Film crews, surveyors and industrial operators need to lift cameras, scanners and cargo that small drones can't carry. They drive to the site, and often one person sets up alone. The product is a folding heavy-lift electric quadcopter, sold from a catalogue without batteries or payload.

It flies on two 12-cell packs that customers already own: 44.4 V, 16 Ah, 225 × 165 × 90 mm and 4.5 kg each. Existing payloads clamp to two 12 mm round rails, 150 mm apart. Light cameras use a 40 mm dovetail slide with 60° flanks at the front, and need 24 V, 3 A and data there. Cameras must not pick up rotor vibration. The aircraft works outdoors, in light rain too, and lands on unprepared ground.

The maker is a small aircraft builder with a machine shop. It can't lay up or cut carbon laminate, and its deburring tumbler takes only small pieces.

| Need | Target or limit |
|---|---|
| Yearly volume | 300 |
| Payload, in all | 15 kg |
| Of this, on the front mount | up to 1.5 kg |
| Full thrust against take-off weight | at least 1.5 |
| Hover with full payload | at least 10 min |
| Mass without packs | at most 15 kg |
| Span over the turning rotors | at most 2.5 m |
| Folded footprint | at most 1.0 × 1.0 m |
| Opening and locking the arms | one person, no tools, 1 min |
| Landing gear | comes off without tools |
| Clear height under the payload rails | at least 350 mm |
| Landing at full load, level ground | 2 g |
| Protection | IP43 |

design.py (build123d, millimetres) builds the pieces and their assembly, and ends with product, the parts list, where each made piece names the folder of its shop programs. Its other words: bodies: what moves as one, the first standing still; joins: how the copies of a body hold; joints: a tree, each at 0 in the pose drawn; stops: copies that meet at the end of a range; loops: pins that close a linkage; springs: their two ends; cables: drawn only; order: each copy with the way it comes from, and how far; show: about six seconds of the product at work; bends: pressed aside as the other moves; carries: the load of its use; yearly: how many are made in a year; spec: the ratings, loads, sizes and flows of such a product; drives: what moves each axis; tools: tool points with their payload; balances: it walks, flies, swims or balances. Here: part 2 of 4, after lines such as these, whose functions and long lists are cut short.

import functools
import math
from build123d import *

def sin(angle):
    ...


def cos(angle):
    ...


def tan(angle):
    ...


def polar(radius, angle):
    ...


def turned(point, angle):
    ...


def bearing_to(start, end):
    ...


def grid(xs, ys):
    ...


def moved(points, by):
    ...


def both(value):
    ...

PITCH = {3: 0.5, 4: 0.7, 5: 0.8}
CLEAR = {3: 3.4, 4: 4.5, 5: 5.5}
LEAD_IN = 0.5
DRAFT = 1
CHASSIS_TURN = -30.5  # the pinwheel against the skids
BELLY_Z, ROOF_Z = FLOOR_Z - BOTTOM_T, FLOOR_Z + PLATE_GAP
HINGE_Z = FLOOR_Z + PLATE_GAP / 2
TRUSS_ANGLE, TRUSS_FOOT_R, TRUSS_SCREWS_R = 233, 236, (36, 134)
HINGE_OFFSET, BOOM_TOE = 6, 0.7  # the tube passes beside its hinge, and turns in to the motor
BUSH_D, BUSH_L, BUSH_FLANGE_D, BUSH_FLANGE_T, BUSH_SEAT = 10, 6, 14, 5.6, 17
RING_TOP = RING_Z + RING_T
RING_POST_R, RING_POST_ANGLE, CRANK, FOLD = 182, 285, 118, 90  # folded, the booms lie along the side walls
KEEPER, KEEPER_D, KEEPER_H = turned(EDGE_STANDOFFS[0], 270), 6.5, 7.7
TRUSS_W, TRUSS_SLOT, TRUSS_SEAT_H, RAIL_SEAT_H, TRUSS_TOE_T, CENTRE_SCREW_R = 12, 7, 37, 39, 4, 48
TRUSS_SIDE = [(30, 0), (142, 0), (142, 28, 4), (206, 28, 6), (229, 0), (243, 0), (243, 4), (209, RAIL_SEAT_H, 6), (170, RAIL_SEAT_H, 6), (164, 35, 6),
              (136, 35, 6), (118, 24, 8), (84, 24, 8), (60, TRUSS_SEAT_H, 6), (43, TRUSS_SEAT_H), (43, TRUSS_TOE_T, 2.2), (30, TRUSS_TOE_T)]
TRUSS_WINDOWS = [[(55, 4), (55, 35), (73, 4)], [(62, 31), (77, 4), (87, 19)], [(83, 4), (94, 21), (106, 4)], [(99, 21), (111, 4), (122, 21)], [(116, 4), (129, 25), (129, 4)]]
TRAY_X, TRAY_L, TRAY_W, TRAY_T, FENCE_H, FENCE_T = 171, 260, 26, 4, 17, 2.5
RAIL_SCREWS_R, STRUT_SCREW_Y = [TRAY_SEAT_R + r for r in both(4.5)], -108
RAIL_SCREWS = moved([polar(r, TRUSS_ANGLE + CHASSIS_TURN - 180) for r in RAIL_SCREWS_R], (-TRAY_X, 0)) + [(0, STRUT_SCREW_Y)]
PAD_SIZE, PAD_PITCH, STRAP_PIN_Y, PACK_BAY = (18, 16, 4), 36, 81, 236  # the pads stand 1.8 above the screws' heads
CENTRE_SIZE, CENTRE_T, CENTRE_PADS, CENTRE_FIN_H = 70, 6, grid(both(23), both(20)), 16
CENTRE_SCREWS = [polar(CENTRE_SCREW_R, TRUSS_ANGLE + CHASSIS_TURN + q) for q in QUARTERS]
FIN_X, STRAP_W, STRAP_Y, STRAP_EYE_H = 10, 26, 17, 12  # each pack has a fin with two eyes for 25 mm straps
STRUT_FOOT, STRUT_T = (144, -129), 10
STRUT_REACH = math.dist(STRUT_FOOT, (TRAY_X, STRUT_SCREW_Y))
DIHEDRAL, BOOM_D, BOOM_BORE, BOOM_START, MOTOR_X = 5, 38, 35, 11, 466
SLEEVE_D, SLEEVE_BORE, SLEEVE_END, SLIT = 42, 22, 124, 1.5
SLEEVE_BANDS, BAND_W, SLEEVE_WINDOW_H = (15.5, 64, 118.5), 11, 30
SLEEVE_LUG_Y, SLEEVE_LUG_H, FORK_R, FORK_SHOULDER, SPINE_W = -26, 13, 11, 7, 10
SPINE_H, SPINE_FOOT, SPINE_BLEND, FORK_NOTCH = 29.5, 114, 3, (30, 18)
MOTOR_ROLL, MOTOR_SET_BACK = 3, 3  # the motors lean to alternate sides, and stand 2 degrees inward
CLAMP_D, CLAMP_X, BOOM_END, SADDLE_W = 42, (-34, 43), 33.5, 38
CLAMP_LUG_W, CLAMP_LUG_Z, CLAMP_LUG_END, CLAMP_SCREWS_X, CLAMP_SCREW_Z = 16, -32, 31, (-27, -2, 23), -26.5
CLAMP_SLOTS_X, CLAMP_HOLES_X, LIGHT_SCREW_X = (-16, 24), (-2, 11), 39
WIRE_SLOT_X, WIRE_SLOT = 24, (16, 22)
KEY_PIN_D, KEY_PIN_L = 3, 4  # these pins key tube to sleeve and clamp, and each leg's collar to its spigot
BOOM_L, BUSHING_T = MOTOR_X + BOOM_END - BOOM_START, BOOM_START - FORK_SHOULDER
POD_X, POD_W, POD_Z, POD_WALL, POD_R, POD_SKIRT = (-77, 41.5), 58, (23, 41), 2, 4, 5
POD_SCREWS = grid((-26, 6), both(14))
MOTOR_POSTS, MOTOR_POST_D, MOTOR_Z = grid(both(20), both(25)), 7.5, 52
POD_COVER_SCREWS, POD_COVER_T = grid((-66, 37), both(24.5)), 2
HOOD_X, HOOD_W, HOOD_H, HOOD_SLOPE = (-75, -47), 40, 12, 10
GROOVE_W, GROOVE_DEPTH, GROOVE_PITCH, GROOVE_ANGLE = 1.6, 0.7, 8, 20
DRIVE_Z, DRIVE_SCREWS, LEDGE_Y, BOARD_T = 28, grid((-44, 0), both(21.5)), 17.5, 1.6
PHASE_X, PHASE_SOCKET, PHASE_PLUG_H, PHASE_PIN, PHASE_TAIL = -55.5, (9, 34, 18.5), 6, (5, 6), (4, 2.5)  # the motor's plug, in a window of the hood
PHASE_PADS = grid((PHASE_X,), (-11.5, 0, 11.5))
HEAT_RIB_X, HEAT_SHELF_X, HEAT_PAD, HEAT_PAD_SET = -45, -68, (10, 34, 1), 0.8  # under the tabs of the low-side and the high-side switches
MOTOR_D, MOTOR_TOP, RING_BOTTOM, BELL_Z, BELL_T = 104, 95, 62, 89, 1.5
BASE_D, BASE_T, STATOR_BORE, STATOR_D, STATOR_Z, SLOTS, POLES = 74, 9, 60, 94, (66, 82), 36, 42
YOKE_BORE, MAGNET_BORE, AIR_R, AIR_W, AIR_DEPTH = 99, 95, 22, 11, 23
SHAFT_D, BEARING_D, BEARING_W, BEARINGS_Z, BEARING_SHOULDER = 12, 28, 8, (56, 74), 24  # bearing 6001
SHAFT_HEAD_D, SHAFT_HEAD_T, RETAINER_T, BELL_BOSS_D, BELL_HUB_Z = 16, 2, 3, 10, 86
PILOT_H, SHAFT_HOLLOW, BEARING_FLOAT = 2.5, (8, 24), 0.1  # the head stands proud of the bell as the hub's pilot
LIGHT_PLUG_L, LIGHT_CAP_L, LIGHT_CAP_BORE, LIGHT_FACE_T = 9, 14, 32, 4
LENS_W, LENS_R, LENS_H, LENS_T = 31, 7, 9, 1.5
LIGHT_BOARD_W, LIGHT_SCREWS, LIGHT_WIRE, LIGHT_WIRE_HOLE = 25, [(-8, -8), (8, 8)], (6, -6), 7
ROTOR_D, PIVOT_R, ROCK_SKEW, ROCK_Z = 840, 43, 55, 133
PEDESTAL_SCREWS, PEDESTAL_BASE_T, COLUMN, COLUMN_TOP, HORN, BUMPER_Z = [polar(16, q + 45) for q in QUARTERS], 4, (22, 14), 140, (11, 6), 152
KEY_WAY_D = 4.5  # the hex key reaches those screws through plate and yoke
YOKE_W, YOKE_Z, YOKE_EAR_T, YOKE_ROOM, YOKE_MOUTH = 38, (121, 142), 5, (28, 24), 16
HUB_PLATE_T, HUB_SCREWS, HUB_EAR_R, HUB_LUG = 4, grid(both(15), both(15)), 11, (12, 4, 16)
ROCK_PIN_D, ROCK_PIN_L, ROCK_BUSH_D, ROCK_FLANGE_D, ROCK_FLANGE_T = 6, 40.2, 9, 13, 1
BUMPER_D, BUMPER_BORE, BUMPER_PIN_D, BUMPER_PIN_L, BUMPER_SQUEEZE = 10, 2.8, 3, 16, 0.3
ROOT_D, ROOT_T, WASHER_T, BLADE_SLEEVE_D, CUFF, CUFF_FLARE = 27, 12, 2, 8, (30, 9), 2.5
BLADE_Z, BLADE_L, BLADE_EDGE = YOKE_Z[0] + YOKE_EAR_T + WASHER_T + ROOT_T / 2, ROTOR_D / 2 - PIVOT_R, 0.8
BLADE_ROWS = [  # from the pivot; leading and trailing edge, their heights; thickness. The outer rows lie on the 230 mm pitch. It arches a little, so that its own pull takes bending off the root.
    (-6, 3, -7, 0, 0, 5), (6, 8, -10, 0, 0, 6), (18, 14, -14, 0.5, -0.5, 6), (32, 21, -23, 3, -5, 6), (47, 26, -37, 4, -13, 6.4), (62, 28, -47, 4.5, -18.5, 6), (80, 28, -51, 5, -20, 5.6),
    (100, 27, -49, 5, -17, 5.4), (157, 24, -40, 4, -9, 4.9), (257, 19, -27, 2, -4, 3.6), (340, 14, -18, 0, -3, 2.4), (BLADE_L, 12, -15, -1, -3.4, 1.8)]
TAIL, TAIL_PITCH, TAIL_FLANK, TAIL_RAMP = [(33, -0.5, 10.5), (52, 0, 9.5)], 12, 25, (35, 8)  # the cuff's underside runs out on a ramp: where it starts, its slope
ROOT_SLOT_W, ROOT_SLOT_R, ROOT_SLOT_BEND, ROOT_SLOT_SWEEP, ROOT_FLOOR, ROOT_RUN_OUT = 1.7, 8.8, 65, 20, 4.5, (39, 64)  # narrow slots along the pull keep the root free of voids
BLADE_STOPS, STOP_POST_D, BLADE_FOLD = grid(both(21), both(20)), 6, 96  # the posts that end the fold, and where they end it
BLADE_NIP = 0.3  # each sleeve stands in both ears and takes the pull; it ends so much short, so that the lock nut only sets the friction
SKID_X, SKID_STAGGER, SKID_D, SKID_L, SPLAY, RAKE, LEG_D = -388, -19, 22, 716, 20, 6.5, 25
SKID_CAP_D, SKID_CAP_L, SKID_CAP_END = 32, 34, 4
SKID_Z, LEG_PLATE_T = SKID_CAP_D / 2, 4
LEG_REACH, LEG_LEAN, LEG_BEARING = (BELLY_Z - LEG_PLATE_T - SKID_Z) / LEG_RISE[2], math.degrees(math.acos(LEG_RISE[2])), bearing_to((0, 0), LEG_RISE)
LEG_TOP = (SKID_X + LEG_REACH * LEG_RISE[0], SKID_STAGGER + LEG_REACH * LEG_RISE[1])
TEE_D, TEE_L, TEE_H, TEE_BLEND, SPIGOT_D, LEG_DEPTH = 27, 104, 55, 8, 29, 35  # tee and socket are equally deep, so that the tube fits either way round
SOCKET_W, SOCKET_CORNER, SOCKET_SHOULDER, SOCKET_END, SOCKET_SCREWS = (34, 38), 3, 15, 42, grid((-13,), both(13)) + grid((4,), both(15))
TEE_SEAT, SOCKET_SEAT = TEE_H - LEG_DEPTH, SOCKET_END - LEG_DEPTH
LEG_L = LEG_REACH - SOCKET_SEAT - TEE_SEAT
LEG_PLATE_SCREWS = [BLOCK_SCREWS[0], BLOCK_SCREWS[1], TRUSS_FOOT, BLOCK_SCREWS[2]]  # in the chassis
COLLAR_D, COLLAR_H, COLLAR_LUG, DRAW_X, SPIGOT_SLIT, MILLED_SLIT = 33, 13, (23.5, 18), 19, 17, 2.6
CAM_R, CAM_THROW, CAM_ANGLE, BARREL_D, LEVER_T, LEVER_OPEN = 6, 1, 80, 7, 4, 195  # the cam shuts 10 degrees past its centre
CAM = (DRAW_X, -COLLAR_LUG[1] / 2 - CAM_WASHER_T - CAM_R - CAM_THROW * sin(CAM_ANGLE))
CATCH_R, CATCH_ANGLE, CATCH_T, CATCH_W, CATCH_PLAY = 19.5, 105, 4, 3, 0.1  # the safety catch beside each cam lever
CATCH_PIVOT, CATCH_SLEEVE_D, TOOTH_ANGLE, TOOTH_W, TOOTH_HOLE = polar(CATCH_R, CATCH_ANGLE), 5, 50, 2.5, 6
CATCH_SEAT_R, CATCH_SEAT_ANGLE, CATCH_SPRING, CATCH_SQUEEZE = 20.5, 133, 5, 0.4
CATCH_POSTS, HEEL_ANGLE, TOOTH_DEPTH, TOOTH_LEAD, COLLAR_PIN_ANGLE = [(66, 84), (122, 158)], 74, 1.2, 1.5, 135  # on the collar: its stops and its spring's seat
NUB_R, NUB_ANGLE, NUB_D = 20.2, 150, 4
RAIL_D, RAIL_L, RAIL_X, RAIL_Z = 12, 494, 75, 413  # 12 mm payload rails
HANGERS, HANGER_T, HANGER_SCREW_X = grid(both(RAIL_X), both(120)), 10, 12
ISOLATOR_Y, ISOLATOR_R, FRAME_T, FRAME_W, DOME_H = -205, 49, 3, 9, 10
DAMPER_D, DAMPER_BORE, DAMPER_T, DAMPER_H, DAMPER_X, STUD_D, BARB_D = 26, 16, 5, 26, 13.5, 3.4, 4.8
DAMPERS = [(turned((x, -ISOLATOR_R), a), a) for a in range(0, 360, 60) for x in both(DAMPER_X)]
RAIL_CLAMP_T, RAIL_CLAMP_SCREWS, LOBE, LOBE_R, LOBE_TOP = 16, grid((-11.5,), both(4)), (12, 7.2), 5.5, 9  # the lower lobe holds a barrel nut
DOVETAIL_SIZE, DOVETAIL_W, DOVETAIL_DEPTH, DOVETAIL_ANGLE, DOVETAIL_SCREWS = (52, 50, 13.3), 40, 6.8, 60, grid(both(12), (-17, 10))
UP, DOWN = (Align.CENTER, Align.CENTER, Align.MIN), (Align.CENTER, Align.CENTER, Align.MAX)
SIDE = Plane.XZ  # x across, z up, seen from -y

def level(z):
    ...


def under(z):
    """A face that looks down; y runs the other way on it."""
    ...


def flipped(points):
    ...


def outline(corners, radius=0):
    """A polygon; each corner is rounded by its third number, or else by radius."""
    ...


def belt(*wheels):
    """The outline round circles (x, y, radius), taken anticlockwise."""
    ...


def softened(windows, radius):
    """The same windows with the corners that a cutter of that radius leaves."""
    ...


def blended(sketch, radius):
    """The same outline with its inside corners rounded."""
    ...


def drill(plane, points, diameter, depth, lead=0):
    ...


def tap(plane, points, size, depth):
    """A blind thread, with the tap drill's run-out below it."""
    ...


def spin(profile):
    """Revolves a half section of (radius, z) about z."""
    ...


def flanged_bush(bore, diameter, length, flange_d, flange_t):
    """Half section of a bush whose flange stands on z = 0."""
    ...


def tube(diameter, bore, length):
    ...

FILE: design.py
def make_keeper():
    return tube(KEEPER_D, 4.1, KEEPER_H)


# ---- Battery tray
def make_tray_truss():
    with BuildPart() as truss:
        with BuildSketch(SIDE):
            add(outline(TRUSS_SIDE))
            for window in TRUSS_WINDOWS:
                add(outline(window, 2.2), mode=Mode.SUBTRACT)
        extrude(amount=TRUSS_W / 2, both=True)
        for start, end, floor in ((60, 90, 18), (94, 127, 18), (146, 176, 26), (194, 208, 26)):
            with BuildSketch(level(floor)), Locations(((start + end) / 2, 0)):
                SlotOverall(end - start, TRUSS_SLOT)
            extrude(amount=RAIL_SEAT_H, mode=Mode.SUBTRACT)
        with BuildSketch(level(3)), Locations((TRUSS_FOOT_R, 0)):
            SlotOverall(48, 8.6)
        extrude(amount=RAIL_SEAT_H, mode=Mode.SUBTRACT)
        drill(level(3), [(TRUSS_FOOT_R, 0)], CLEAR[4], 3)
        drill(level(TRUSS_TOE_T), [(TRUSS_SCREWS_R[0], 0)], CLEAR[4], TRUSS_TOE_T)
        tap(under(0), [(TRUSS_SCREWS_R[1], 0)], 4, 9)
        tap(level(TRUSS_SEAT_H), [(CENTRE_SCREW_R, 0)], 4, 9)
        drill(level(RAIL_SEAT_H), grid(RAIL_SCREWS_R, (0,)), 4, RAIL_SEAT_H)
    return truss.part


def make_tray_centre():
    with BuildSketch() as plan:
        RectangleRounded(CENTRE_SIZE, CENTRE_SIZE, 4)
        for x, y in CENTRE_SCREWS:
            add(belt((x, y, 6), (0.6 * x, 0.6 * y, 9)))
    with BuildPart() as centre:
        extrude(blended(plan.sketch, 4.2), CENTRE_T)
        with BuildSketch(), Locations(*grid(both(24), (0,))):
            RectangleRounded(15, 20, 4.5)
        extrude(amount=CENTRE_T, mode=Mode.SUBTRACT)
        with BuildSketch(level(CENTRE_T)), Locations(*grid(both(FIN_X + FENCE_T / 2), (0,))):
            RectangleRounded(FENCE_T, CENTRE_SIZE - 1, 1)
        extrude(amount=CENTRE_FIN_H - CENTRE_T)
        with BuildSketch(), Locations(*grid((0,), both(STRAP_Y))):
            RectangleRounded(2 * (FIN_X + FENCE_T + 1.2), STRAP_W, 3.2)
        extrude(amount=STRAP_EYE_H, mode=Mode.SUBTRACT)
        drill(level(CENTRE_T), CENTRE_SCREWS, CLEAR[4], CENTRE_T)
    return centre.part


def make_tray_rail():
    end, half, bed = TRAY_L / 2, TRAY_W / 2, PACK_BAY / 2
    with BuildPart() as rail:
        with BuildSketch(Plane.YZ):
            add(outline([(-bed, 0, 3), (bed, 0, 3), (end, FENCE_H - 4), (end, FENCE_H), (-end, FENCE_H), (-end, FENCE_H - 4)]))
        extrude(amount=half, both=True)
        with BuildSketch(level(TRAY_T)):
            RectangleRounded(TRAY_W - 2 * FENCE_T, TRAY_L - 6, 4.5)
            with Locations((-half, 0)):
                Rectangle(TRAY_W, PACK_BAY)
        extrude(amount=FENCE_H, mode=Mode.SUBTRACT)
        with BuildSketch():
            with Locations(*grid((0,), (-2 * PAD_PITCH, -PAD_PITCH, 0, PAD_PITCH, 3 * PAD_PITCH - 2))):
                RectangleRounded(TRAY_W - 2 * FENCE_T - 1, 13, 4.5)
            with Locations(*grid((0,), both(end - 9))):
                RectangleRounded(TRAY_W - 2 * FENCE_T, 12, 4.5)
        extrude(amount=TRAY_T, mode=Mode.SUBTRACT)
        with BuildSketch(Plane.YZ):
            for k in range(-4, 5):
                low, high = (TRAY_T + 1, FENCE_H - 2.5)[:: 1 if k % 2 else -1]
                if abs(k) < 4:
                    add(outline([(20 * k - 16, low), (20 * k + 16, low), (20 * k, high)], 2.2))
                else:
                    with Locations((24.5 * k, (low + high) / 2)):
                        RectangleRounded(22, abs(high - low), 2.2)
        extrude(amount=half, mode=Mode.SUBTRACT)
        drill(Plane.YZ.offset(half), grid(both(STRAP_PIN_Y), (FENCE_H / 2 + 2,)), CLEAR[3], FENCE_T)
        drill(level(TRAY_T), RAIL_SCREWS, CLEAR[4], TRAY_T)
    return rail.part


def make_tray_strut():
    with BuildPart() as strut:
        with BuildSketch(SIDE):
            add(outline([(-5, 0), (5, 0), (5, 25, 6), (STRUT_REACH + 5, RAIL_SEAT_H - 7), (STRUT_REACH + 5, RAIL_SEAT_H), (STRUT_REACH - 12, RAIL_SEAT_H, 6), (-5, RAIL_SEAT_H - 5, 6)]))
        extrude(amount=STRUT_T / 2, both=True)
        tap(under(0), [(0, 0)], 4, 9)
        drill(level(RAIL_SEAT_H), [(STRUT_REACH, 0)], 4, 15)
    return strut.part


def make_battery_pad():
    with BuildPart() as pad:
        with BuildSketch():
            RectangleRounded(*PAD_SIZE[:2], 2)
        extrude(amount=PAD_SIZE[2])
    return pad.part


STRAP_PIN = [(0, 0), (3.5, 0), (3.5, 3), (2.5, 3), (2.5, 9), (4, 9), (4, 11), (0, 11)]


def make_strap_pin():
    with BuildPart() as pin:
        spin(STRAP_PIN)
        tap(under(0), [(0, 0)], 3, 7)
    return pin.part


# ---- Boom
HINGE_PLANE = Plane((0, HINGE_OFFSET, 0), x_dir=(cos(DIHEDRAL), 0, -sin(DIHEDRAL)), z_dir=(sin(DIHEDRAL), 0, cos(DIHEDRAL)))  # level, in the rising boom


def sleeve_section():
    with BuildSketch() as section:
        Circle(SLEEVE_D / 2)
        with Locations((HINGE_OFFSET, 0)):
            Rectangle(SPINE_W, SPINE_H, align=(Align.CENTER, Align.MIN))
        Rectangle(BAND_W / 2 - SLEEVE_LUG_Y, SLEEVE_LUG_H, align=(Align.MAX, Align.CENTER))
        Circle(SLEEVE_BORE / 2, mode=Mode.SUBTRACT)
    return section.sketch


def make_root_sleeve():
    radius, start = SLEEVE_D / 2, -FORK_R - 3
    post_x = (CRANK + (RING_TOP - HINGE_Z) * tan(DIHEDRAL)) * cos(DIHEDRAL) - 0.3
    with BuildPart() as sleeve:
        extrude(Plane.YZ.offset(start) * sleeve_section(), SLEEVE_END + 2 - start)
        Box(3 * SLEEVE_END, SLEEVE_D, SLIT, align=(Align.CENTER, Align.MAX, Align.CENTER), mode=Mode.SUBTRACT)
        with BuildSketch(level(radius + 0.1)):  # the spine stays only under the link's post
            Rectangle(3 * SLEEVE_END, SLEEVE_D)
            with Locations((post_x, HINGE_OFFSET)):
                RectangleRounded(SPINE_W + 2, SPINE_W + 2, 5, mode=Mode.SUBTRACT)
        extrude(amount=SPINE_H, mode=Mode.SUBTRACT)
        revolve(outline([(start - 1, radius), (SPINE_FOOT, radius, SPINE_BLEND), (SPINE_FOOT, SPINE_H), (start - 1, SPINE_H)]), Axis.X, 100, mode=Mode.SUBTRACT)
        with BuildSketch(SIDE), Locations((-10, 0)):  # the wires swing into this notch as the boom folds
            RectangleRounded(*FORK_NOTCH, 4.5)
        extrude(amount=-radius, mode=Mode.SUBTRACT)
        extrude(HINGE_PLANE.offset(RING_TOP - HINGE_Z) * outline([(100, -10), (130, -10), (130, 10), (100, 10)]), 10, mode=Mode.SUBTRACT)
        with BuildSketch(HINGE_PLANE):
            add(outline([(-FORK_R, -FORK_R, FORK_R - 0.01), (FORK_SHOULDER, -FORK_R, 4.5), (FORK_SHOULDER, -40), (140, -40), (140, 40), (FORK_SHOULDER, 40),
                         (FORK_SHOULDER, FORK_R, 4.5), (-FORK_R, FORK_R, FORK_R - 0.01)]))
        extrude(amount=60, both=True, mode=Mode.INTERSECT)
        drill(Plane.YZ.offset(SLEEVE_END + 2), [(0, 0)], BOOM_D + 0.05, SLEEVE_END + 2 - BOOM_START, LEAD_IN)
        with BuildSketch(SIDE):
            for left, right in zip(SLEEVE_BANDS, SLEEVE_BANDS[1:]):
                with Locations(((left + right) / 2, 0)):
                    RectangleRounded(right - left - BAND_W, SLEEVE_WINDOW_H, 4.5)
        extrude(amount=SLEEVE_D, both=True, mode=Mode.SUBTRACT)
        with BuildSketch():  # each lug ends round its screw
            with Locations((SLEEVE_END / 2, SLEEVE_LUG_Y)):
                Rectangle(2 * SLEEVE_END, 10, align=(Align.CENTER, Align.MAX))
            with Locations(*grid(SLEEVE_BANDS, (SLEEVE_LUG_Y,))):
                Circle(BAND_W / 2 - 0.01, mode=Mode.SUBTRACT)
        extrude(amount=SLEEVE_LUG_H, both=True, mode=Mode.SUBTRACT)
        drill(level(SLEEVE_LUG_H / 2), grid(SLEEVE_BANDS, (SLEEVE_LUG_Y,)), CLEAR[3], SLEEVE_LUG_H / 2)
        drill(level(0), grid(SLEEVE_BANDS, (SLEEVE_LUG_Y,)), 3, SLEEVE_LUG_H / 2)
        for face in (HINGE_PLANE, -HINGE_PLANE):
            drill(face.offset(BUSH_SEAT + 6), [(0, 0)], BUSH_FLANGE_D + 1, 6)
            drill(face.offset(BUSH_SEAT), [(0, 0)], BUSH_D, BUSH_SEAT, LEAD_IN)
        drill(HINGE_PLANE.offset(RING_TOP - HINGE_Z), [(CRANK, 0)], 4, 12)
        drill(Plane((SLEEVE_BANDS[1], radius, 0), z_dir=(0, 1, 0)), [(0, 0)], KEY_PIN_D - 0.03, radius)
    return sleeve.part


def boom_pins(hand):
    """In the boom: its key pins, each with z pointing out from the tube's axis."""
    clamp = Pos(MOTOR_X, 0, 0) * Rot(hand * MOTOR_ROLL, 0, 0)
    return [Pos(SLEEVE_BANDS[1], 0, 0) * Rot(-90, 0, 0), *(clamp * Pos(CLAMP_HOLES_X[0], 0, 0) * Rot(turn, 0, 0) for turn in both(90))]


def boom_tube(hand):
    """Its holes set the motor's lean; it runs on to the light cap, and so shuts the clamp's slots."""
    with BuildPart() as boom:
        with BuildSketch(Plane.YZ.offset(BOOM_START)):
            Circle(BOOM_D / 2)
            Circle(BOOM_BORE / 2, mode=Mode.SUBTRACT)
        extrude(amount=BOOM_L)
        with BuildSketch(Plane(Pos(MOTOR_X, 0, 0) * Rot(hand * MOTOR_ROLL, 0, 0))), Locations((WIRE_SLOT_X + WIRE_SLOT[0] / 2, 0)):
            RectangleRounded(2 * WIRE_SLOT[0], WIRE_SLOT[1], 4.5)
        extrude(amount=BOOM_D, mode=Mode.SUBTRACT)
        for place in boom_pins(hand):
            drill(Plane(place).offset(BOOM_D), [(0, 0)], KEY_PIN_D + 0.05, BOOM_D)
    return boom.part


SADDLE_PLANE = Plane(Rot(0, MOTOR_SET_BACK, 0)).offset(POD_Z[0])


def clamp_section(bore=BOOM_D + 0.05):
    with BuildSketch() as section:
        Circle(CLAMP_D / 2)
        Rectangle(SADDLE_W, POD_Z[0] + 2.5, align=(Align.CENTER, Align.MIN))
        with Locations((0, CLAMP_LUG_Z / 2)):
            RectangleRounded(CLAMP_LUG_W, -CLAMP_LUG_Z, 1)
        Circle(bore / 2, mode=Mode.SUBTRACT)
    return section.sketch


def make_motor_clamp():
    start, end = CLAMP_X
    with BuildPart() as clamp:
        extrude(Plane.YZ.offset(start) * clamp_section(), end - start)
        split(bisect_by=SADDLE_PLANE, keep=Keep.BOTTOM)
        Box(3 * end, SLIT, CLAMP_D, align=DOWN, mode=Mode.SUBTRACT)
        with Locations((CLAMP_LUG_END, 0, -CLAMP_D / 2)):
            Box(end, CLAMP_D, CLAMP_D, align=(Align.MIN, Align.CENTER, Align.MAX), mode=Mode.SUBTRACT)
        with BuildSketch(SADDLE_PLANE), Locations((WIRE_SLOT_X, 0)):
            RectangleRounded(*WIRE_SLOT, 4.5)
        extrude(amount=-15, mode=Mode.SUBTRACT)
        drill(SADDLE_PLANE, POD_SCREWS, 4, 17)
        with BuildSketch(SIDE), Locations(*grid(CLAMP_SLOTS_X, (0,))):
            SlotOverall(15, 5, rotation=90)
        extrude(amount=CLAMP_D, both=True, mode=Mode.SUBTRACT)
        drill(SIDE.offset(CLAMP_D), grid(CLAMP_HOLES_X, (0,)), KEY_PIN_D - 0.03, 2 * CLAMP_D)
        drill(SIDE.offset(CLAMP_D), [(LIGHT_SCREW_X, 0)], CLEAR[3], 2 * CLAMP_D)
        drill(SIDE, grid(CLAMP_SCREWS_X, (CLAMP_SCREW_Z,)), CLEAR[4], CLAMP_LUG_W / 2)
        drill(SIDE.offset(CLAMP_LUG_W / 2), grid(CLAMP_SCREWS_X, (CLAMP_SCREW_Z,)), 4, CLAMP_LUG_W / 2)
        drill(Plane((start, 0, 0), z_dir=(-1, 0, 0)), [(0, 0)], BOOM_D + 0.05, 1, LEAD_IN)
    return clamp.part


def pod_wall(inset, ledges=False):
    """One side of the room in the pod, from its tip, less inset all round; ledges carry the drive board."""
    (start, end), half = POD_X, POD_W / 2 - POD_WALL - inset
    post_x, post_y = MOTOR_POSTS[-1]
    bay, neck, hood_screw, ledge_x = 5 + inset, post_y - 6 - inset, POD_COVER_SCREWS[0][0], DRIVE_SCREWS[-1][0]
    ledge = lambda x: [(x + HEAT_PAD[0] / 2, half), (x + HEAT_PAD[0] / 2, LEDGE_Y), (x - HEAT_PAD[0] / 2, LEDGE_Y), (x - HEAT_PAD[0] / 2, half)] * ledges
    return [(end - POD_WALL - inset, neck), (post_x - bay, neck), (post_x - bay, half), *ledge(ledge_x), (bay - post_x, half), (bay - post_x, neck), (-post_x - bay, neck),
            (-post_x - bay, half), *ledge(HEAT_RIB_X), (hood_screw + 4 + inset, half), (hood_screw + 4 + inset, neck), (start + POD_WALL + inset, neck)]


def pod_room(side):
    return outline(side + flipped(side[::-1]), 3.2)


POD_GROOVES = [(x, (POD_Z[0] + POD_Z[1]) / 2 - 0.5) for x in range(POD_X[0] + 23, 20, GROOVE_PITCH)]
GROOVE_L = 12 / sin(GROOVE_ANGLE)

def make_pod():
    (start, end), (bottom, rim) = POD_X, POD_Z
    floor, rib, ledged = bottom + POD_WALL, DRIVE_Z - HEAT_PAD_SET, pod_wall(0, ledges=True)
    with BuildPart() as pod:
        with BuildSketch(level(rim)), Locations(((start + end) / 2, 0)):
            RectangleRounded(end - start, POD_W, POD_R)
        extrude(amount=bottom - POD_SKIRT - rim)
        with BuildSketch(level(bottom)):  # inside the skirt, which straddles the clamp
            with Locations(((start + end) / 2, 0)):
                RectangleRounded(end - start - 2 * POD_WALL, POD_W - 2 * POD_WALL, 3.2)
            with Locations((end, 0)):
                Rectangle(4 * POD_WALL, SADDLE_W + 1)
            with Locations(*MOTOR_POSTS):
                Rectangle(9, POD_W / 4)
        extrude(amount=-POD_SKIRT, mode=Mode.SUBTRACT)
        extrude(level(DRIVE_Z) * pod_room(pod_wall(0)), rim - DRIVE_Z, mode=Mode.SUBTRACT)
        extrude(level(rib) * pod_room(ledged), DRIVE_Z - rib, mode=Mode.SUBTRACT)
        for well in (ledged[:-6], ledged[-4:-2]):  # the rib between them and the shelf at the end take the drive's heat
            extrude(level(floor) * pod_room(well), rib - floor, mode=Mode.SUBTRACT)
        with Locations(level(rim)), Locations(*MOTOR_POSTS):
            Cylinder(MOTOR_POST_D / 2, MOTOR_Z - rim, align=UP)
        for side in (-1, 1):  # cooling grooves
            with BuildSketch(SIDE.offset(side * POD_W / 2)), Locations(*POD_GROOVES):
                SlotCenterToCenter(GROOVE_L, GROOVE_W, rotation=side * GROOVE_ANGLE)
            extrude(amount=GROOVE_DEPTH, both=True, mode=Mode.SUBTRACT)
        with BuildSketch(level(bottom)), Locations((WIRE_SLOT_X, 0)):
            RectangleRounded(*WIRE_SLOT, 4.5)
        extrude(amount=POD_WALL, mode=Mode.SUBTRACT)
        drill(level(floor), POD_SCREWS, CLEAR[4], POD_WALL)
        drill(level(MOTOR_Z), MOTOR_POSTS, CLEAR[4], MOTOR_Z - bottom)
        drill(level(DRIVE_Z), DRIVE_SCREWS, 3, DRIVE_Z - bottom)
        tap(level(rim), POD_COVER_SCREWS, 3, 8)
    return pod.part


def hood(wall):
    """The raised hood over the phase leads; with its wall, the room under it."""
    (start, end), height = HOOD_X, HOOD_H - wall
    with BuildPart() as part:
        with BuildSketch(), Locations(((start + end) / 2, 0)):
            RectangleRounded(end - start - 2 * wall, HOOD_W - 2 * wall, 3.5 - wall)
        extrude(amount=height, taper=DRAFT)
        split(bisect_by=Plane((end - HOOD_SLOPE, 0, HOOD_H), z_dir=(1, 0, 1)).offset(-wall), keep=Keep.BOTTOM)
    return part.part


def make_pod_cover():
    start, end = POD_X
    with BuildPart() as cover:  # it is bedded in sealant, which also fills the gap round the socket; the sealant is left out
        with BuildSketch():
            with Locations(((start + end) / 2, 0)):
                RectangleRounded(end - start - 1, POD_W - 1, POD_R)
            for x, y in MOTOR_POSTS:
                with Locations((x, y + math.copysign(5, y))):
                    SlotCenterToCenter(10, MOTOR_POST_D + 1, rotation=90, mode=Mode.SUBTRACT)
        extrude(amount=POD_COVER_T)
        add(hood(0))
        with Locations(*[(HOOD_X[0] + 8, y, HOOD_H) for y in range(-15, 16, 5)]):
            Box(11, 2, 1.2)
        add(hood(POD_COVER_T), mode=Mode.SUBTRACT)
        with BuildSketch(level(POD_COVER_T)), Locations((PHASE_X, 0)):
            RectangleRounded(PHASE_SOCKET[0] + 0.4, PHASE_SOCKET[1] + 0.4, 1)
        extrude(amount=HOOD_H, taper=-DRAFT, mode=Mode.SUBTRACT)
        drill(level(POD_COVER_T), POD_COVER_SCREWS, CLEAR[3], POD_COVER_T)
    return cover.part


def make_drive_board():
    with BuildPart() as board:
        extrude(pod_room(pod_wall(0.8)), BOARD_T)
        drill(level(BOARD_T), DRIVE_SCREWS, 3.2, BOARD_T)
        drill(level(BOARD_T), PHASE_PADS, PHASE_TAIL[0] + 0.2, BOARD_T)
    return board.part


LIGHT_CAP = [(LIGHT_CAP_BORE / 2, -LIGHT_PLUG_L), (BOOM_D / 2 - 0.05 - LEAD_IN, -LIGHT_PLUG_L), (BOOM_D / 2 - 0.05, LEAD_IN - LIGHT_PLUG_L), (BOOM_D / 2 - 0.05, 0), (CLAMP_D / 2, 0),
             (CLAMP_D / 2, LIGHT_CAP_L - 1), (CLAMP_D / 2 - 1, LIGHT_CAP_L), (0, LIGHT_CAP_L), (0, LIGHT_CAP_L - LIGHT_FACE_T), (LIGHT_CAP_BORE / 2, LIGHT_CAP_L - LIGHT_FACE_T)]


def make_light_cap():
    with BuildPart() as cap:
        spin(LIGHT_CAP)
        drill(Plane.YZ.offset(BOOM_D / 2), [(0, LIGHT_SCREW_X - CLAMP_X[1])], 3, BOOM_D)
        drill(level(LIGHT_CAP_L), LIGHT_SCREWS, 3, LIGHT_FACE_T)
        drill(level(LIGHT_CAP_L), [LIGHT_WIRE], LIGHT_WIRE_HOLE, LIGHT_FACE_T)
    return cap.part


def lens_body(wall):
    with BuildPart() as body:
        with BuildSketch():
            RectangleRounded(LENS_W - 2 * wall, LENS_W - 2 * wall, LENS_R - wall)
        extrude(amount=LENS_H - wall, taper=3)
        fillet(body.edges().group_by(Axis.Z)[-1], 4.5 - wall)
    return body.part


def make_light_lens():
    with BuildPart() as lens:
        add(lens_body(0))
        add(lens_body(LENS_T), mode=Mode.SUBTRACT)
    return lens.part


def make_light_board():
    with BuildPart() as board:
        with BuildSketch():
            RectangleRounded(LIGHT_BOARD_W, LIGHT_BOARD_W, 4.5)
        extrude(amount=BOARD_T)
        drill(level(BOARD_T), LIGHT_SCREWS, 3.2, BOARD_T)
    return board.part


# ---- Motor
BEARING_SEAT_R = BEARING_D / 2 + 0.01  # H7: the outer rings slide in, and are bonded where the shaft holds them
MOTOR_BASE = [(BEARING_D / 2 + LEAD_IN, MOTOR_Z), (BASE_D / 2, MOTOR_Z), (BASE_D / 2, MOTOR_Z + BASE_T), (STATOR_BORE / 2 + 1.5, MOTOR_Z + BASE_T), (STATOR_BORE / 2 + 1.5, STATOR_Z[0]),
              (STATOR_BORE / 2 - 0.03, STATOR_Z[0]), (STATOR_BORE / 2 - 0.03, STATOR_Z[1] - LEAD_IN), (STATOR_BORE / 2 - 0.03 - LEAD_IN, STATOR_Z[1]),
              (BEARING_D / 2 + LEAD_IN, STATOR_Z[1]), (BEARING_SEAT_R, STATOR_Z[1] - LEAD_IN), (BEARING_SEAT_R, BEARINGS_Z[1] - BEARING_FLOAT), (BEARING_SHOULDER / 2, BEARINGS_Z[1] - BEARING_FLOAT),
              (BEARING_SHOULDER / 2, BEARINGS_Z[0] + BEARING_W), (BEARING_SEAT_R, BEARINGS_Z[0] + BEARING_W), (BEARING_SEAT_R, MOTOR_Z + LEAD_IN)]


def make_motor_base():
    with BuildSketch() as foot:
        Circle(STATOR_BORE / 2 + 2)
        with Locations(*MOTOR_POSTS):
            Circle(4.5)
    with BuildPart() as base:
        spin(MOTOR_BASE)
        extrude(level(MOTOR_Z) * blended(foot.sketch, 6.5), STATOR_Z[1] - MOTOR_Z, mode=Mode.INTERSECT)
        with BuildSketch(level(STATOR_Z[1])):  # the way of the cooling air
            Circle(AIR_R + AIR_W / 2)
            Circle(AIR_R - AIR_W / 2, mode=Mode.SUBTRACT)
        extrude(amount=-AIR_DEPTH, mode=Mode.SUBTRACT)
        drill(level(STATOR_Z[1]), [polar(AIR_R, a) for a in range(0, 360, 36)], AIR_W - 1, STATOR_Z[1] - MOTOR_Z)
        tap(under(MOTOR_Z), MOTOR_POSTS, 4, BASE_T - 2 * PITCH[4] + 1)
    return base.part


BELL = [(SHAFT_D / 2 + LEAD_IN, STATOR_Z[1]), (SHAFT_HEAD_D / 2, STATOR_Z[1]), (SHAFT_HEAD_D / 2, BELL_HUB_Z), (YOKE_BORE / 2 - 0.03 - LEAD_IN, BELL_HUB_Z), (YOKE_BORE / 2 - 0.03, BELL_HUB_Z + LEAD_IN),
        (YOKE_BORE / 2 - 0.03, BELL_Z), (MOTOR_D / 2 - 1, BELL_Z), (MOTOR_D / 2, BELL_Z + 1), (MOTOR_D / 2, MOTOR_TOP - 1.5), (MOTOR_D / 2 - 1.5, MOTOR_TOP),
        (SHAFT_HEAD_D / 2 + 0.25, MOTOR_TOP), (SHAFT_HEAD_D / 2 + 0.25, MOTOR_TOP - SHAFT_HEAD_T - 0.2), (SHAFT_D / 2 - 0.01, MOTOR_TOP - SHAFT_HEAD_T - 0.2), (SHAFT_D / 2 - 0.01, STATOR_Z[1] + LEAD_IN)]


def make_motor_bell():
    with BuildSketch() as pockets:  # the ribs between them fan the windings
        Circle(YOKE_BORE / 2 - 2.5)
        Circle(SHAFT_HEAD_D / 2 + 3, mode=Mode.SUBTRACT)
        for spot in PEDESTAL_SCREWS[:2]:
            Rectangle(MOTOR_D, 3, rotation=bearing_to((0, 0), spot), mode=Mode.SUBTRACT)
            SlotCenterPoint((0, 0), spot, BELL_BOSS_D, mode=Mode.SUBTRACT)
    with BuildPart() as bell:
        spin(BELL)
        extrude([level(BELL_HUB_Z) * face for face in softened(pockets.sketch, 6.5)], MOTOR_TOP - BELL_T - BELL_HUB_Z, mode=Mode.SUBTRACT)
        drill(level(MOTOR_TOP), PEDESTAL_SCREWS, 4, MOTOR_TOP - BELL_HUB_Z)
    return bell.part


SHAFT_END, SHAFT_NECK, SHAFT_TOP = BEARINGS_Z[0] + 0.2, MOTOR_TOP - SHAFT_HEAD_T - 0.2, MOTOR_TOP + PILOT_H
SHAFT = [(0, SHAFT_END), (SHAFT_D / 2 - LEAD_IN, SHAFT_END), (SHAFT_D / 2 + 0.003, SHAFT_END + LEAD_IN), (SHAFT_D / 2 + 0.003, STATOR_Z[1] + 1), (SHAFT_D / 2 + 0.015, STATOR_Z[1] + 1.2), (SHAFT_D / 2 + 0.015, SHAFT_NECK),
         (SHAFT_HEAD_D / 2 - 0.005, SHAFT_NECK), (SHAFT_HEAD_D / 2 - 0.005, SHAFT_TOP - LEAD_IN), (SHAFT_HEAD_D / 2 - LEAD_IN, SHAFT_TOP), (0, SHAFT_TOP)]


def make_motor_shaft():
    with BuildPart() as shaft:
        spin(SHAFT)
        tap(under(SHAFT_END), [(0, 0)], 5, 11)
        drill(level(SHAFT_TOP), [(0, 0)], *SHAFT_HOLLOW)
    return shaft.part


def make_bearing_spacer():  # a little longer than the base's shoulder, so that the retainer doesn't clamp through the balls
    return tube(SHAFT_HEAD_D, SHAFT_D + 0.2, BEARINGS_Z[1] - BEARINGS_Z[0] - BEARING_W)


def make_shaft_retainer():
    return tube(SHAFT_HEAD_D, CLEAR[5], RETAINER_T)


# ---- Rotor
def make_hub_pedestal():
    base_top = MOTOR_TOP + PEDESTAL_BASE_T
    with BuildPart() as pedestal:
        extrude(level(MOTOR_TOP) * belt(*[(*p, 5) for p in PEDESTAL_SCREWS]), PEDESTAL_BASE_T)
        with BuildSketch(level(base_top)):
            RectangleRounded(*COLUMN, 2)
        extrude(amount=COLUMN_TOP - base_top)
        with BuildSketch(SIDE), Locations((0, COLUMN_TOP)):
            SlotCenterToCenter(2 * (BUMPER_Z - COLUMN_TOP), HORN[0], rotation=90)
        extrude(amount=HORN[1] / 2, both=True)
        with BuildSketch(SIDE), Locations((0, (base_top + YOKE_Z[0]) / 2 + 1)):
            RectangleRounded(12, YOKE_Z[0] - base_top - 6, 4.5)
        extrude(amount=COLUMN[1], both=True, mode=Mode.SUBTRACT)
        drill(Plane.YZ.offset(COLUMN[0] / 2), [(0, ROCK_Z)], ROCK_PIN_D + 0.02, COLUMN[0], LEAD_IN)
        drill(SIDE.offset(HORN[1] / 2), [(0, BUMPER_Z)], BUMPER_PIN_D - 0.03, HORN[1])
        drill(level(base_top), PEDESTAL_SCREWS, CLEAR[4], PEDESTAL_BASE_T)
        drill(under(MOTOR_TOP), [(0, 0)], SHAFT_HEAD_D, PILOT_H + 0.5, LEAD_IN)  # centres it on the shaft's head
    return pedestal.part


PIVOTS = [polar(PIVOT_R, a - ROCK_SKEW) for a in (0, 180)]  # of the anticlockwise hub
HUB_TABS = [turned(p, -ROCK_SKEW) for p in BLADE_STOPS]


def hub_plan():
    corner = YOKE_W / 2 - 4
    with BuildSketch() as plan:
        add(belt((*PIVOTS[0], HUB_EAR_R), (corner, corner, 4), (*PIVOTS[1], HUB_EAR_R), (-corner, -corner, 4)))
        with Locations(*HUB_TABS):
            Circle(3.5)
        offset(amount=2.2)
        offset(amount=-2.2)
        for turn in (0, 180):
            add(outline([(-7, -20), (26, -20), (13, -34.5)], 2.2), rotation=turn, mode=Mode.SUBTRACT)
    return plan.sketch


def make_hub_yoke_ccw():
    bottom, top = YOKE_Z
    with BuildPart() as yoke:
        extrude(level(bottom) * hub_plan(), YOKE_EAR_T)
        with BuildSketch(level(bottom)):
            RectangleRounded(YOKE_W, YOKE_W, 4)
        extrude(amount=top - bottom)
        with BuildSketch(level(bottom + 4)):
            RectangleRounded(*YOKE_ROOM, 4.5)
        extrude(amount=top - bottom, mode=Mode.SUBTRACT)
        with BuildSketch(level(bottom)):
            RectangleRounded(YOKE_ROOM[0], YOKE_MOUTH, 3.1)
        extrude(amount=4, mode=Mode.SUBTRACT)
        with BuildSketch(SIDE), Locations((0, ROCK_Z + 0.5)):
            RectangleRounded(21, 11, 3.2)
        extrude(amount=YOKE_W / 2, both=True, mode=Mode.SUBTRACT)
        for side in (-1, 1):
            drill(Plane((side * YOKE_W / 2, 0, ROCK_Z), z_dir=(side, 0, 0)), [(0, 0)], ROCK_BUSH_D, YOKE_W / 2, LEAD_IN)
        tap(level(top), HUB_SCREWS, 3, 8)
        drill(level(bottom + YOKE_EAR_T), PIVOTS, BLADE_SLEEVE_D, YOKE_EAR_T, 0.3)
        drill(level(top), PEDESTAL_SCREWS, KEY_WAY_D, top - bottom)
        drill(level(bottom + YOKE_EAR_T), HUB_TABS, 3, YOKE_EAR_T)
    return yoke.part


def make_hub_plate_ccw():
    z, (lug_w, lug_t, lug_h) = YOKE_Z[1], HUB_LUG
    with BuildPart() as plate:
        extrude(level(z) * hub_plan(), HUB_PLATE_T)
        with BuildSketch(SIDE), Locations((0, z)):  # the lugs that press the bumpers
            add(outline([(-lug_w / 2, 0), (lug_w / 2, 0), (lug_w / 2, lug_h, 5.9), (-lug_w / 2, lug_h, 5.9)]))
        extrude(amount=YOKE_ROOM[1] / 2 + lug_t, both=True)
        with BuildSketch(level(z)):
            RectangleRounded(lug_w + 9, YOKE_ROOM[1], 4.4)
            for spot in PEDESTAL_SCREWS[:2]:
                SlotCenterPoint((0, 0), spot, KEY_WAY_D)
        extrude(amount=lug_h, mode=Mode.SUBTRACT)
        drill(level(z + HUB_PLATE_T), HUB_SCREWS, CLEAR[3], HUB_PLATE_T)
        drill(level(z + HUB_PLATE_T), PIVOTS, BLADE_SLEEVE_D, HUB_PLATE_T)
        drill(level(z + HUB_PLATE_T), HUB_TABS, 3.2, HUB_PLATE_T)
    return plate.part


def other_hand(part):
    with BuildPart() as twin:
        add(mirror(part, about=Plane.XZ, mode=Mode.PRIVATE))
    return twin.part


def make_hub_yoke_cw():
    return other_hand(make_hub_yoke_ccw())


def make_hub_plate_cw():
    return other_hand(make_hub_plate_ccw())


ROCK_BUSH = flanged_bush(ROCK_PIN_D + 0.06, ROCK_BUSH_D + 0.04, (YOKE_W - COLUMN[0]) / 2 - 0.05, ROCK_FLANGE_D, ROCK_FLANGE_T)  # greased; the press closes its bore by 0.02


def make_rocker_bush():
    with BuildPart() as bush:
        spin(ROCK_BUSH)
    return bush.part


def make_rocker_pin():
    with BuildPart() as pin:
        Cylinder(ROCK_PIN_D / 2, ROCK_PIN_L)
        chamfer(pin.edges().filter_by(GeomType.CIRCLE), 0.3)
        for face in (level(ROCK_PIN_L / 2), under(-ROCK_PIN_L / 2)):
            tap(face, [(0, 0)], 3, 7)
    return pin.part


def make_bumper():
    return tube(BUMPER_D, BUMPER_BORE, (YOKE_ROOM[1] - HORN[1]) / 2 + BUMPER_SQUEEZE)


def make_blade_sleeve():
    with BuildPart() as sleeve:
        add(tube(BLADE_SLEEVE_D - 0.02, 5.2, YOKE_Z[1] + HUB_PLATE_T - YOKE_Z[0] - BLADE_NIP))
        chamfer(sleeve.edges().filter_by(GeomType.CIRCLE).group_by(SortBy.RADIUS)[-1], 0.3)
    return sleeve.part


def make_stop_post():
    return tube(STOP_POST_D, 3.1, ROOT_T + 2 * WASHER_T)


def make_blade_washer():
    return tube(ROOT_D, BLADE_SLEEVE_D + 0.3, WASHER_T)


def blade_stations(count=30):
    """The blade's rows at even steps, on curves that never overshoot them."""
    rates = [[(v - u) / (b[0] - a[0]) for u, v in zip(a, b)] for a, b in zip(BLADE_ROWS, BLADE_ROWS[1:])]
    slopes = [rates[0], *([2 * p * q / (p + q) if p * q > 0 else 0 for p, q in zip(a, b)] for a, b in zip(rates, rates[1:])), rates[-1]]
    for i in range(count):
        x = BLADE_ROWS[0][0] + (BLADE_L - BLADE_ROWS[0][0]) * i / (count - 1)
        k = min(sum(row[0] <= x for row in BLADE_ROWS), len(rates)) - 1
        a, b = BLADE_ROWS[k : k + 2]
        h, t = b[0] - a[0], (x - a[0]) / (b[0] - a[0])
        yield [(1 + 2 * t) * (1 - t) ** 2 * u + t * (1 - t) ** 2 * h * p + t * t * (3 - 2 * t) * v + t * t * (t - 1) * h * q for u, v, p, q in zip(a, b, slopes[k], slopes[k + 1])]


def blade_skin(row, side):
    """One skin of the aerofoil from its leading to its trailing edge: 1 the upper, -1 the lower."""
    x, lead_y, trail_y, lead_z, trail_z, thickness = row
    points = []
    for k in range(9):
        t = 0.15 * k / 8 + 0.85 * (k / 8) ** 2
        camber = 0.03 * (lead_y - trail_y) * 4 * t * (1 - t)
        half = BLADE_EDGE / 2 + (thickness - BLADE_EDGE) * 1.3 * math.sqrt(t) * (1 - t)
        points.append((x, lead_y + t * (trail_y - lead_y), lead_z + t * (trail_z - lead_z) + camber + side * half))
    return Edge.make_spline(points, parameters=list(range(9)))


def blade_root():
    with BuildPart() as root:
        extrude(belt((0, 0, ROOT_D / 2), (CUFF[0], 0, CUFF[1])), ROOT_T / 2, taper=DRAFT, both=True)
        for z in both(ROOT_T / 2):  # the cuff flares into the aerofoil
            with BuildSketch(level(-1)):
                add(belt((18, 0, CUFF[1] + 1), (CUFF[0] + 1, 0, CUFF[1] + CUFF_FLARE)))
            with BuildSketch(level(z)):
                add(belt((18, 0, CUFF[1] - 1), (CUFF[0] + 1, 0, CUFF[1] - 0.5)))
            loft(ruled=True)
        (start, slope), bottom = TAIL_RAMP, -ROOT_T / 2
        extrude(Plane(Rot(TAIL_PITCH, 0, 0)).offset(-0.5) * belt(*TAIL), -9, taper=TAIL_FLANK)  # no step crosses the face that lift puts in tension
        split(bisect_by=level(bottom))
        split(bisect_by=Plane((start, 0, bottom), z_dir=(-sin(slope), 0, cos(slope))))
    return root.part


def root_slots():
    """From below: one round each side of the pivot hole and one between them. They run out into the aerofoil."""
    foot, top, (full, end) = -ROOT_T / 2 - 2, ROOT_T / 2 - ROOT_FLOOR, ROOT_RUN_OUT
    with BuildPart() as slots:
        for side in (-1, 1):
            with BuildSketch(level(foot)):
                with BuildLine() as way:
                    eye = CenterArc((0, 0), ROOT_SLOT_R, 165 * side, (ROOT_SLOT_BEND - 165) * side)
                    bend = JernArc(eye @ 1, eye % 1, ROOT_SLOT_SWEEP, (90 - ROOT_SLOT_BEND) * side)
                    Line(bend @ 1, (end + 2, (bend @ 1).Y))
                SlotArc(way.wire(), ROOT_SLOT_W)
            extrude(amount=top - foot, taper=DRAFT)
        extrude(level(foot) * belt((ROOT_SLOT_R - 1, 0, ROOT_SLOT_W / 2), (end + 2, 0, ROOT_SLOT_W / 2)), top - foot, taper=DRAFT)
        split(bisect_by=Plane((full, 0, top), z_dir=((top - foot) / (end - full), -tan(TAIL_PITCH), 1)), keep=Keep.BOTTOM)
    return slots.part


@functools.cache
def make_blade_ccw():
    sections = []
    for row in blade_stations():
        upper, lower = blade_skin(row, 1), blade_skin(row, -1)
        sections.append(Face(Wire([upper, Edge.make_line(upper @ 1, lower @ 1), lower, Edge.make_line(lower @ 0, upper @ 0)])))
    with BuildPart() as blade:
        loft(sections)
        add(blade_root())  # it carries the blade's pull and the moment of its lift
        add(root_slots(), mode=Mode.SUBTRACT)
        drill(level(ROOT_T / 2), [(0, 0)], BLADE_SLEEVE_D + 0.15, ROOT_T)
    return blade.part


def make_blade_cw():
    return other_hand(make_blade_ccw())


# ---- Landing gear
LEG_PLATE_HOLES = [turned(p, -LEG_BEARING) for p in moved([turned(p, CHASSIS_TURN) for p in LEG_PLATE_SCREWS], turned(LEG_TOP, 180))]


def make_leg_plate():
    with BuildPart() as plate:
        ears = [(*p, 7.5) for p in LEG_PLATE_HOLES]
        extrude(belt(*ears[:2], (*SOCKET_SCREWS[0], 6.5), *ears[2:]), LEG_PLATE_T)
        extrude(outline([(-17, 23), (20, 23), (-17, 40)], 3), LEG_PLATE_T, mode=Mode.SUBTRACT)
        drill(level(LEG_PLATE_T), LEG_PLATE_HOLES, CLEAR[4], LEG_PLATE_T)
        drill(level(LEG_PLATE_T), SOCKET_SCREWS, CLEAR[4], LEG_PLATE_T, (9.2 - CLEAR[4]) / 2)
    return plate.part


LEG_PLANE = Plane((0, 0, 0), x_dir=(cos(LEG_LEAN), 0, -sin(LEG_LEAN)), z_dir=(-sin(LEG_LEAN), 0, -cos(LEG_LEAN)))  # looks down the leg
SPIGOT_SLOT = SlotOverall(2 * SPIGOT_SLIT, MILLED_SLIT, rotation=90)


SKID_FRAME = Pos(SKID_X, SKID_STAGGER, SKID_Z) * Rot(0, SPLAY, 0)
LEG_FRAME, SOCKET_FRAME = SKID_FRAME * Rot(RAKE, 0, 0), Pos(*LEG_TOP, BELLY_Z - LEG_PLATE_T) * Rot(0, 0, LEG_BEARING)
LOWER_COLLAR, UPPER_COLLAR = Pos(0, 0, TEE_H - COLLAR_H / 2), Pos(0, 0, LEG_REACH - SOCKET_END + COLLAR_H / 2) * Rot(180, 0, 0)
COLLAR_PIN = Rot(0, 0, COLLAR_PIN_ANGLE) * Pos(COLLAR_D / 2, 0, 0) * Rot(0, 90, 0)  # on the collar's skin; z points out
TEE_PIN, SOCKET_PIN = LOWER_COLLAR * COLLAR_PIN, SOCKET_FRAME.inverse() * LEG_FRAME * UPPER_COLLAR * COLLAR_PIN


def slit_spigot(mouth):
    """Two slits down from the spigot's mouth, so that the collar can squeeze it."""
    extrude(mouth.location * SIDE.location * SPIGOT_SLOT, SPIGOT_D, both=True, mode=Mode.SUBTRACT)


def make_leg_socket():
    outer, inner = [LEG_PLANE.from_local_coords((x, 0, SOCKET_SHOULDER)) for x in both(SOCKET_W[0] / 2)]
    with BuildPart() as socket:
        with BuildSketch(SIDE):
            add(outline([(outer.X, 0), (outer.X, outer.Z), (inner.X, inner.Z), (inner.X, 0)]))
        extrude(amount=SOCKET_W[1] / 2, both=True)
        fillet(socket.edges().filter_by(Axis.Z).group_by(Axis.X)[0], SOCKET_CORNER)  # the hinge cap comes off past it
        with Locations(LEG_PLANE.offset(SOCKET_SHOULDER)):
            Cylinder(SPIGOT_D / 2, SOCKET_END - SOCKET_SHOULDER, align=UP)
            Cylinder(COLLAR_D / 2 - 0.5, SOCKET_END - SOCKET_SHOULDER - COLLAR_H - 0.2, align=UP)
        drill(LEG_PLANE.offset(SOCKET_END), [(0, 0)], LEG_D + 0.05, SOCKET_END - SOCKET_SEAT, LEAD_IN)
        slit_spigot(LEG_PLANE.offset(SOCKET_END))
        drill(Plane(SOCKET_PIN), [(0, 0)], KEY_PIN_D + 0.1, COLLAR_D / 2)
        tap(level(0), SOCKET_SCREWS, 4, 7.2)
    return socket.part


def make_skid_tee():
    skid = Rot(-RAKE, 0, 0)
    with BuildPart() as tee:
        Cylinder(TEE_D / 2, TEE_L, rotation=(90 - RAKE, 0, 0))
        spin([(0, 0), (TEE_D / 2 - 3, 0), (TEE_D / 2 - 3, 4), (SPIGOT_D / 2, TEE_SEAT, 30), (SPIGOT_D / 2, TEE_H), (0, TEE_H)])
        fillet(tee.edges().filter_by(GeomType.BSPLINE), TEE_BLEND)
        for side in (-90, 90):
            drill(Plane(skid * Rot(side, 0, 0)).offset(TEE_L / 2), [(0, 0)], SKID_D + 0.2, TEE_L / 2, LEAD_IN)  # glue gap
        drill(level(TEE_H), [(0, 0)], LEG_D + 0.05, TEE_H - TEE_SEAT, LEAD_IN)
        slit_spigot(level(TEE_H).rotated((0, 0, 90)))
        drill(Plane(TEE_PIN), [(0, 0)], KEY_PIN_D + 0.1, COLLAR_D / 2)
    return tee.part


def make_leg_collar():
    reach, width = COLLAR_LUG
    with BuildSketch() as plan:
        Circle(COLLAR_D / 2)
        with Locations(CATCH_PIVOT):
            Circle(4)
        add(outline([(0, -width / 2), (reach, -width / 2, 1), (reach, width / 2, 1), (0, width / 2)]))
    with BuildPart() as collar:
        extrude(blended(plan.sketch, 2.1), COLLAR_H / 2, both=True)
        for start, end in CATCH_POSTS:
            with Locations(level(COLLAR_H / 2).rotated((0, 0, start))):
                Cylinder(COLLAR_D / 2, CATCH_T, end - start, align=None)
        Cylinder(SPIGOT_D / 2 + 0.025, 2 * COLLAR_H, mode=Mode.SUBTRACT)
        drill(Plane(COLLAR_PIN), [(0, 0)], KEY_PIN_D - 0.03, COLLAR_D / 2)
        Box(2 * reach, MILLED_SLIT, COLLAR_H, align=(Align.MIN, Align.CENTER, Align.CENTER), mode=Mode.SUBTRACT)
        drill(SIDE.offset(width / 2), [(DRAW_X, 0)], CLEAR[4], width)
        tap(level(COLLAR_H / 2), [CATCH_PIVOT], 3, 7)
    return collar.part


def make_cam_lever():
    """Drawn shut, round the collar's axis."""
    radius = COLLAR_D / 2 + LEVER_T / 2 + 1.5
    with BuildSketch() as plan:
        with BuildLine() as spine:
            wrap = CenterArc((0, 0), radius, -165, 85)
            TangentArc(wrap @ 1, (CAM[0], CAM[1] - 2.5), tangent=wrap % 1)
        SlotArc(spine.wire(), LEVER_T)
        with Locations(Vector(*CAM) + polar(CAM_THROW, CAM_ANGLE)):
            Circle(CAM_R)
        with Locations(polar(COLLAR_D / 2 + 2.5, -150)):  # the heel that stops it on the collar
            Circle(2.5)
    with BuildPart() as lever:
        extrude(blended(plan.sketch, 2.1), COLLAR_H / 2, both=True)
        with BuildSketch(SIDE):
            with Locations((DRAW_X + 3.5, 0), (-3, 0)):
                SlotOverall(20, 4.6)
        extrude(amount=COLLAR_D, mode=Mode.SUBTRACT)
        drill(level(COLLAR_H / 2), [CAM], BARREL_D, COLLAR_H, 0.3)
    return lever.part


def make_barrel_nut():
    with BuildPart() as barrel:
        Cylinder(BARREL_D / 2 - 0.025, COLLAR_H)
        chamfer(barrel.edges().filter_by(GeomType.CIRCLE), 0.3)
        drill(SIDE.offset(BARREL_D / 2), [(0, 0)], 4, BARREL_D)
    return barrel.part


def make_leg_catch():
    """A rocker whose tooth stands in a hole of the leg tube. A rubber block between its thumb end and the collar holds it there; the tube's end pushes it aside by its bevel."""
    rim, tip = COLLAR_D / 2, LEG_D / 2 - TOOTH_DEPTH
    arm = rim + CATCH_W / 2 + 0.4
    with BuildSketch() as plan:
        SlotArc(CenterArc((0, 0), arm, TOOTH_ANGLE, CATCH_ANGLE - TOOTH_ANGLE, mode=Mode.PRIVATE), CATCH_W)
        SlotArc(ThreePointArc(CATCH_PIVOT, polar(22.5, 128), polar(22.5, 152), mode=Mode.PRIVATE), CATCH_W)  # for the thumb
        with Locations(polar(CATCH_SEAT_R + 1.5, CATCH_SEAT_ANGLE)):
            Rectangle(3, CATCH_SPRING + 1, rotation=CATCH_SEAT_ANGLE)
        with Locations(CATCH_PIVOT):
            Circle(4.5)
        with Locations(polar(rim + NUB_D / 2, HEEL_ANGLE), polar(NUB_R, NUB_ANGLE)):  # they meet the collar's posts, shut and open
            Circle(NUB_D / 2)
        with Locations(polar((tip + arm) / 2, TOOTH_ANGLE)):
            RectangleRounded(arm - tip, TOOTH_W, 0.6, rotation=TOOTH_ANGLE)
    with BuildPart() as catch:
        extrude(plan.sketch, CATCH_T)
        with Locations(level(CATCH_T)):
            Cone(tip, tip + TOOTH_LEAD, TOOTH_LEAD, align=DOWN, mode=Mode.SUBTRACT)
        drill(level(CATCH_T), [CATCH_PIVOT], CATCH_SLEEVE_D + 0.2, CATCH_T)
    return catch.part


def make_catch_spring():
    return Box(CATCH_SEAT_R - COLLAR_D / 2 + CATCH_SQUEEZE, CATCH_SPRING, CATCH_T, align=(Align.MAX, Align.CENTER, Align.MIN))


def make_catch_sleeve():
    return tube(CATCH_SLEEVE_D, 3.2, CATCH_T + 2 * CATCH_PLAY)


def make_leg_tube():
    clear = CATCH_PLAY + CATCH_T / 2
    with BuildPart() as leg:
        add(tube(LEG_D, LEG_D - 4, LEG_L))
        for z, angle in ((LEG_DEPTH + clear, TOOTH_ANGLE), (LEG_L - LEG_DEPTH - clear, -TOOTH_ANGLE)):
            drill(Plane((0, 0, z), z_dir=(*polar(1, angle), 0)).offset(LEG_D / 2), [(0, 0)], TOOTH_HOLE, LEG_D / 2)
    return leg.part


def make_skid_cap():
    with BuildPart() as cap:
        spin([(0, -SKID_CAP_END), (SKID_CAP_D / 2 - 1, -SKID_CAP_END, 4), (SKID_CAP_D / 2, SKID_CAP_L - SKID_CAP_END, 1), (SKID_D / 2 + 1, SKID_CAP_L - SKID_CAP_END),
              (SKID_D / 2 - 0.2, SKID_CAP_L - SKID_CAP_END - 2), (SKID_D / 2 - 0.2, 0), (0, 0)])
    return cap.part


# ---- Payload rails and isolator
def make_rail_hanger():
    drop, half = BELLY_Z - RAIL_Z, HANGER_SCREW_X + 5
    with BuildPart() as hanger:
        with BuildSketch(SIDE):
            side = [(half, drop), (half, drop - 10, 2), (9, 4, 6), (9, -5, 5), (6, -8, 3.2), (6, -16, 1)]
            add(outline(side + [(-c[0], *c[1:]) for c in side[::-1]]))
            add(outline([(0, 7.5), (7.5, drop - 4), (-7.5, drop - 4)], 2.2), mode=Mode.SUBTRACT)
            Circle(RAIL_D / 2 + 0.025, mode=Mode.SUBTRACT)
            Rectangle(MILLED_SLIT, drop, align=(Align.CENTER, Align.MAX), mode=Mode.SUBTRACT)
        extrude(amount=HANGER_T / 2, both=True)
        tap(level(drop), grid(both(HANGER_SCREW_X), (0,)), 4, 8.2)
        drill(Plane.YZ.offset(6), [(0, -12)], CLEAR[3], 6)
        drill(Plane.YZ, [(0, -12)], 3, 6)
    return hanger.part

def make_rail_clamp():
    top = DAMPER_H / 2
    with BuildPart() as clamp:
        with BuildSketch(SIDE):
            reach, height = LOBE[0] + LOBE_R, LOBE[1] + LOBE_R
            add(outline([(-16, top, 1), (-16, -4, 3), (-6, -9.5, 6), (4, -9.5, 3.2), (LOBE[0] - 4, -height, 3), (reach, -height, 5), (reach, LOBE_TOP, 1.5), (5, LOBE_TOP, 3.2), (0, top, 3)]))
            Circle(RAIL_D / 2 + 0.025, mode=Mode.SUBTRACT)
            Rectangle(20, MILLED_SLIT, align=(Align.MIN, Align.CENTER), mode=Mode.SUBTRACT)
        extrude(amount=RAIL_CLAMP_T / 2, both=True)
        tap(level(top), RAIL_CLAMP_SCREWS, 3, 8)
        drill(level(LOBE_TOP), [(LOBE[0], 0)], CLEAR[4], 2 * top)
        drill(SIDE.offset(RAIL_CLAMP_T / 2), [(LOBE[0], -LOBE[1])], BARREL_D, RAIL_CLAMP_T)
    return clamp.part


def isolator_rim():
    with BuildSketch() as rim:
        RegularPolygon(ISOLATOR_R + FRAME_W / 2, 6, major_radius=False)
        fillet(rim.vertices(), 8)
        RegularPolygon(ISOLATOR_R - FRAME_W / 2, 6, major_radius=False, mode=Mode.SUBTRACT)
    return rim.sketch


CAGE_SCREWS = [(side * (RAIL_X + x), y) for side in (-1, 1) for x, y in RAIL_CLAMP_SCREWS]


def make_isolator_cage():
    foot = ISOLATOR_R - 3.5
    with BuildPart() as cage:
        for wall, mode in ((0, Mode.ADD), (4, Mode.SUBTRACT)):
            for z, radius in ((0, foot - wall), (FRAME_T + DOME_H, foot - 16 - wall)):
                with BuildSketch(level(z)):
                    RegularPolygon(radius, 6, major_radius=False)
            loft(mode=mode)
        with BuildSketch():
            with Locations(*[turned((x, -foot + 8), a) for a in range(0, 360, 60) for x in both(10)]):
                Circle(6)
        extrude(amount=FRAME_T + DOME_H, mode=Mode.SUBTRACT)
        with BuildSketch(level(DOME_H + 1)):
            Circle(11)
            for angle in (0, 60, 120):
                Rectangle(2 * (foot - 18) / cos(30), 3, rotation=angle)
            Circle(8, mode=Mode.SUBTRACT)
        extrude(amount=2)
        with BuildSketch():
            add(isolator_rim())
            with Locations(*grid(both(RAIL_X - 14), (0,))):
                RectangleRounded(15, RAIL_CLAMP_T, 3)
        extrude(amount=FRAME_T)
        drill(level(FRAME_T), [p for p, _ in DAMPERS], STUD_D, FRAME_T)
        drill(level(FRAME_T), CAGE_SCREWS, CLEAR[3], FRAME_T)
    return cage.part


def make_isolator_floor():
    with BuildPart() as floor:
        with BuildSketch():
            add(isolator_rim())
            for angle in range(0, 180, 30):
                Rectangle(2 * ISOLATOR_R, 3.5, rotation=angle)
            RectangleRounded(34, 44, 5)
            Circle(8, mode=Mode.SUBTRACT)
        extrude(amount=FRAME_T)
        drill(level(FRAME_T), [p for p, _ in DAMPERS], STUD_D, FRAME_T)
        drill(level(FRAME_T), DOVETAIL_SCREWS, CLEAR[3], FRAME_T)
    return floor.part


def make_damper():
    neck = DAMPER_H / 2 + FRAME_T
    with BuildPart() as damper:
        with BuildSketch(SIDE):
            Circle(DAMPER_D / 2 - 0.2)
            Rectangle(7, DAMPER_H)
            Circle(DAMPER_BORE / 2, mode=Mode.SUBTRACT)
        extrude(amount=DAMPER_T / 2, both=True)
        for way in (-1, 1):  # pull-through studs
            spin([(r, way * z) for r, z in ((0, DAMPER_H / 2), (STUD_D / 2, DAMPER_H / 2), (STUD_D / 2, neck), (BARB_D / 2, neck), (BARB_D / 2, neck + 0.5), (1, neck + 3), (0, neck + 3))])
    return damper.part
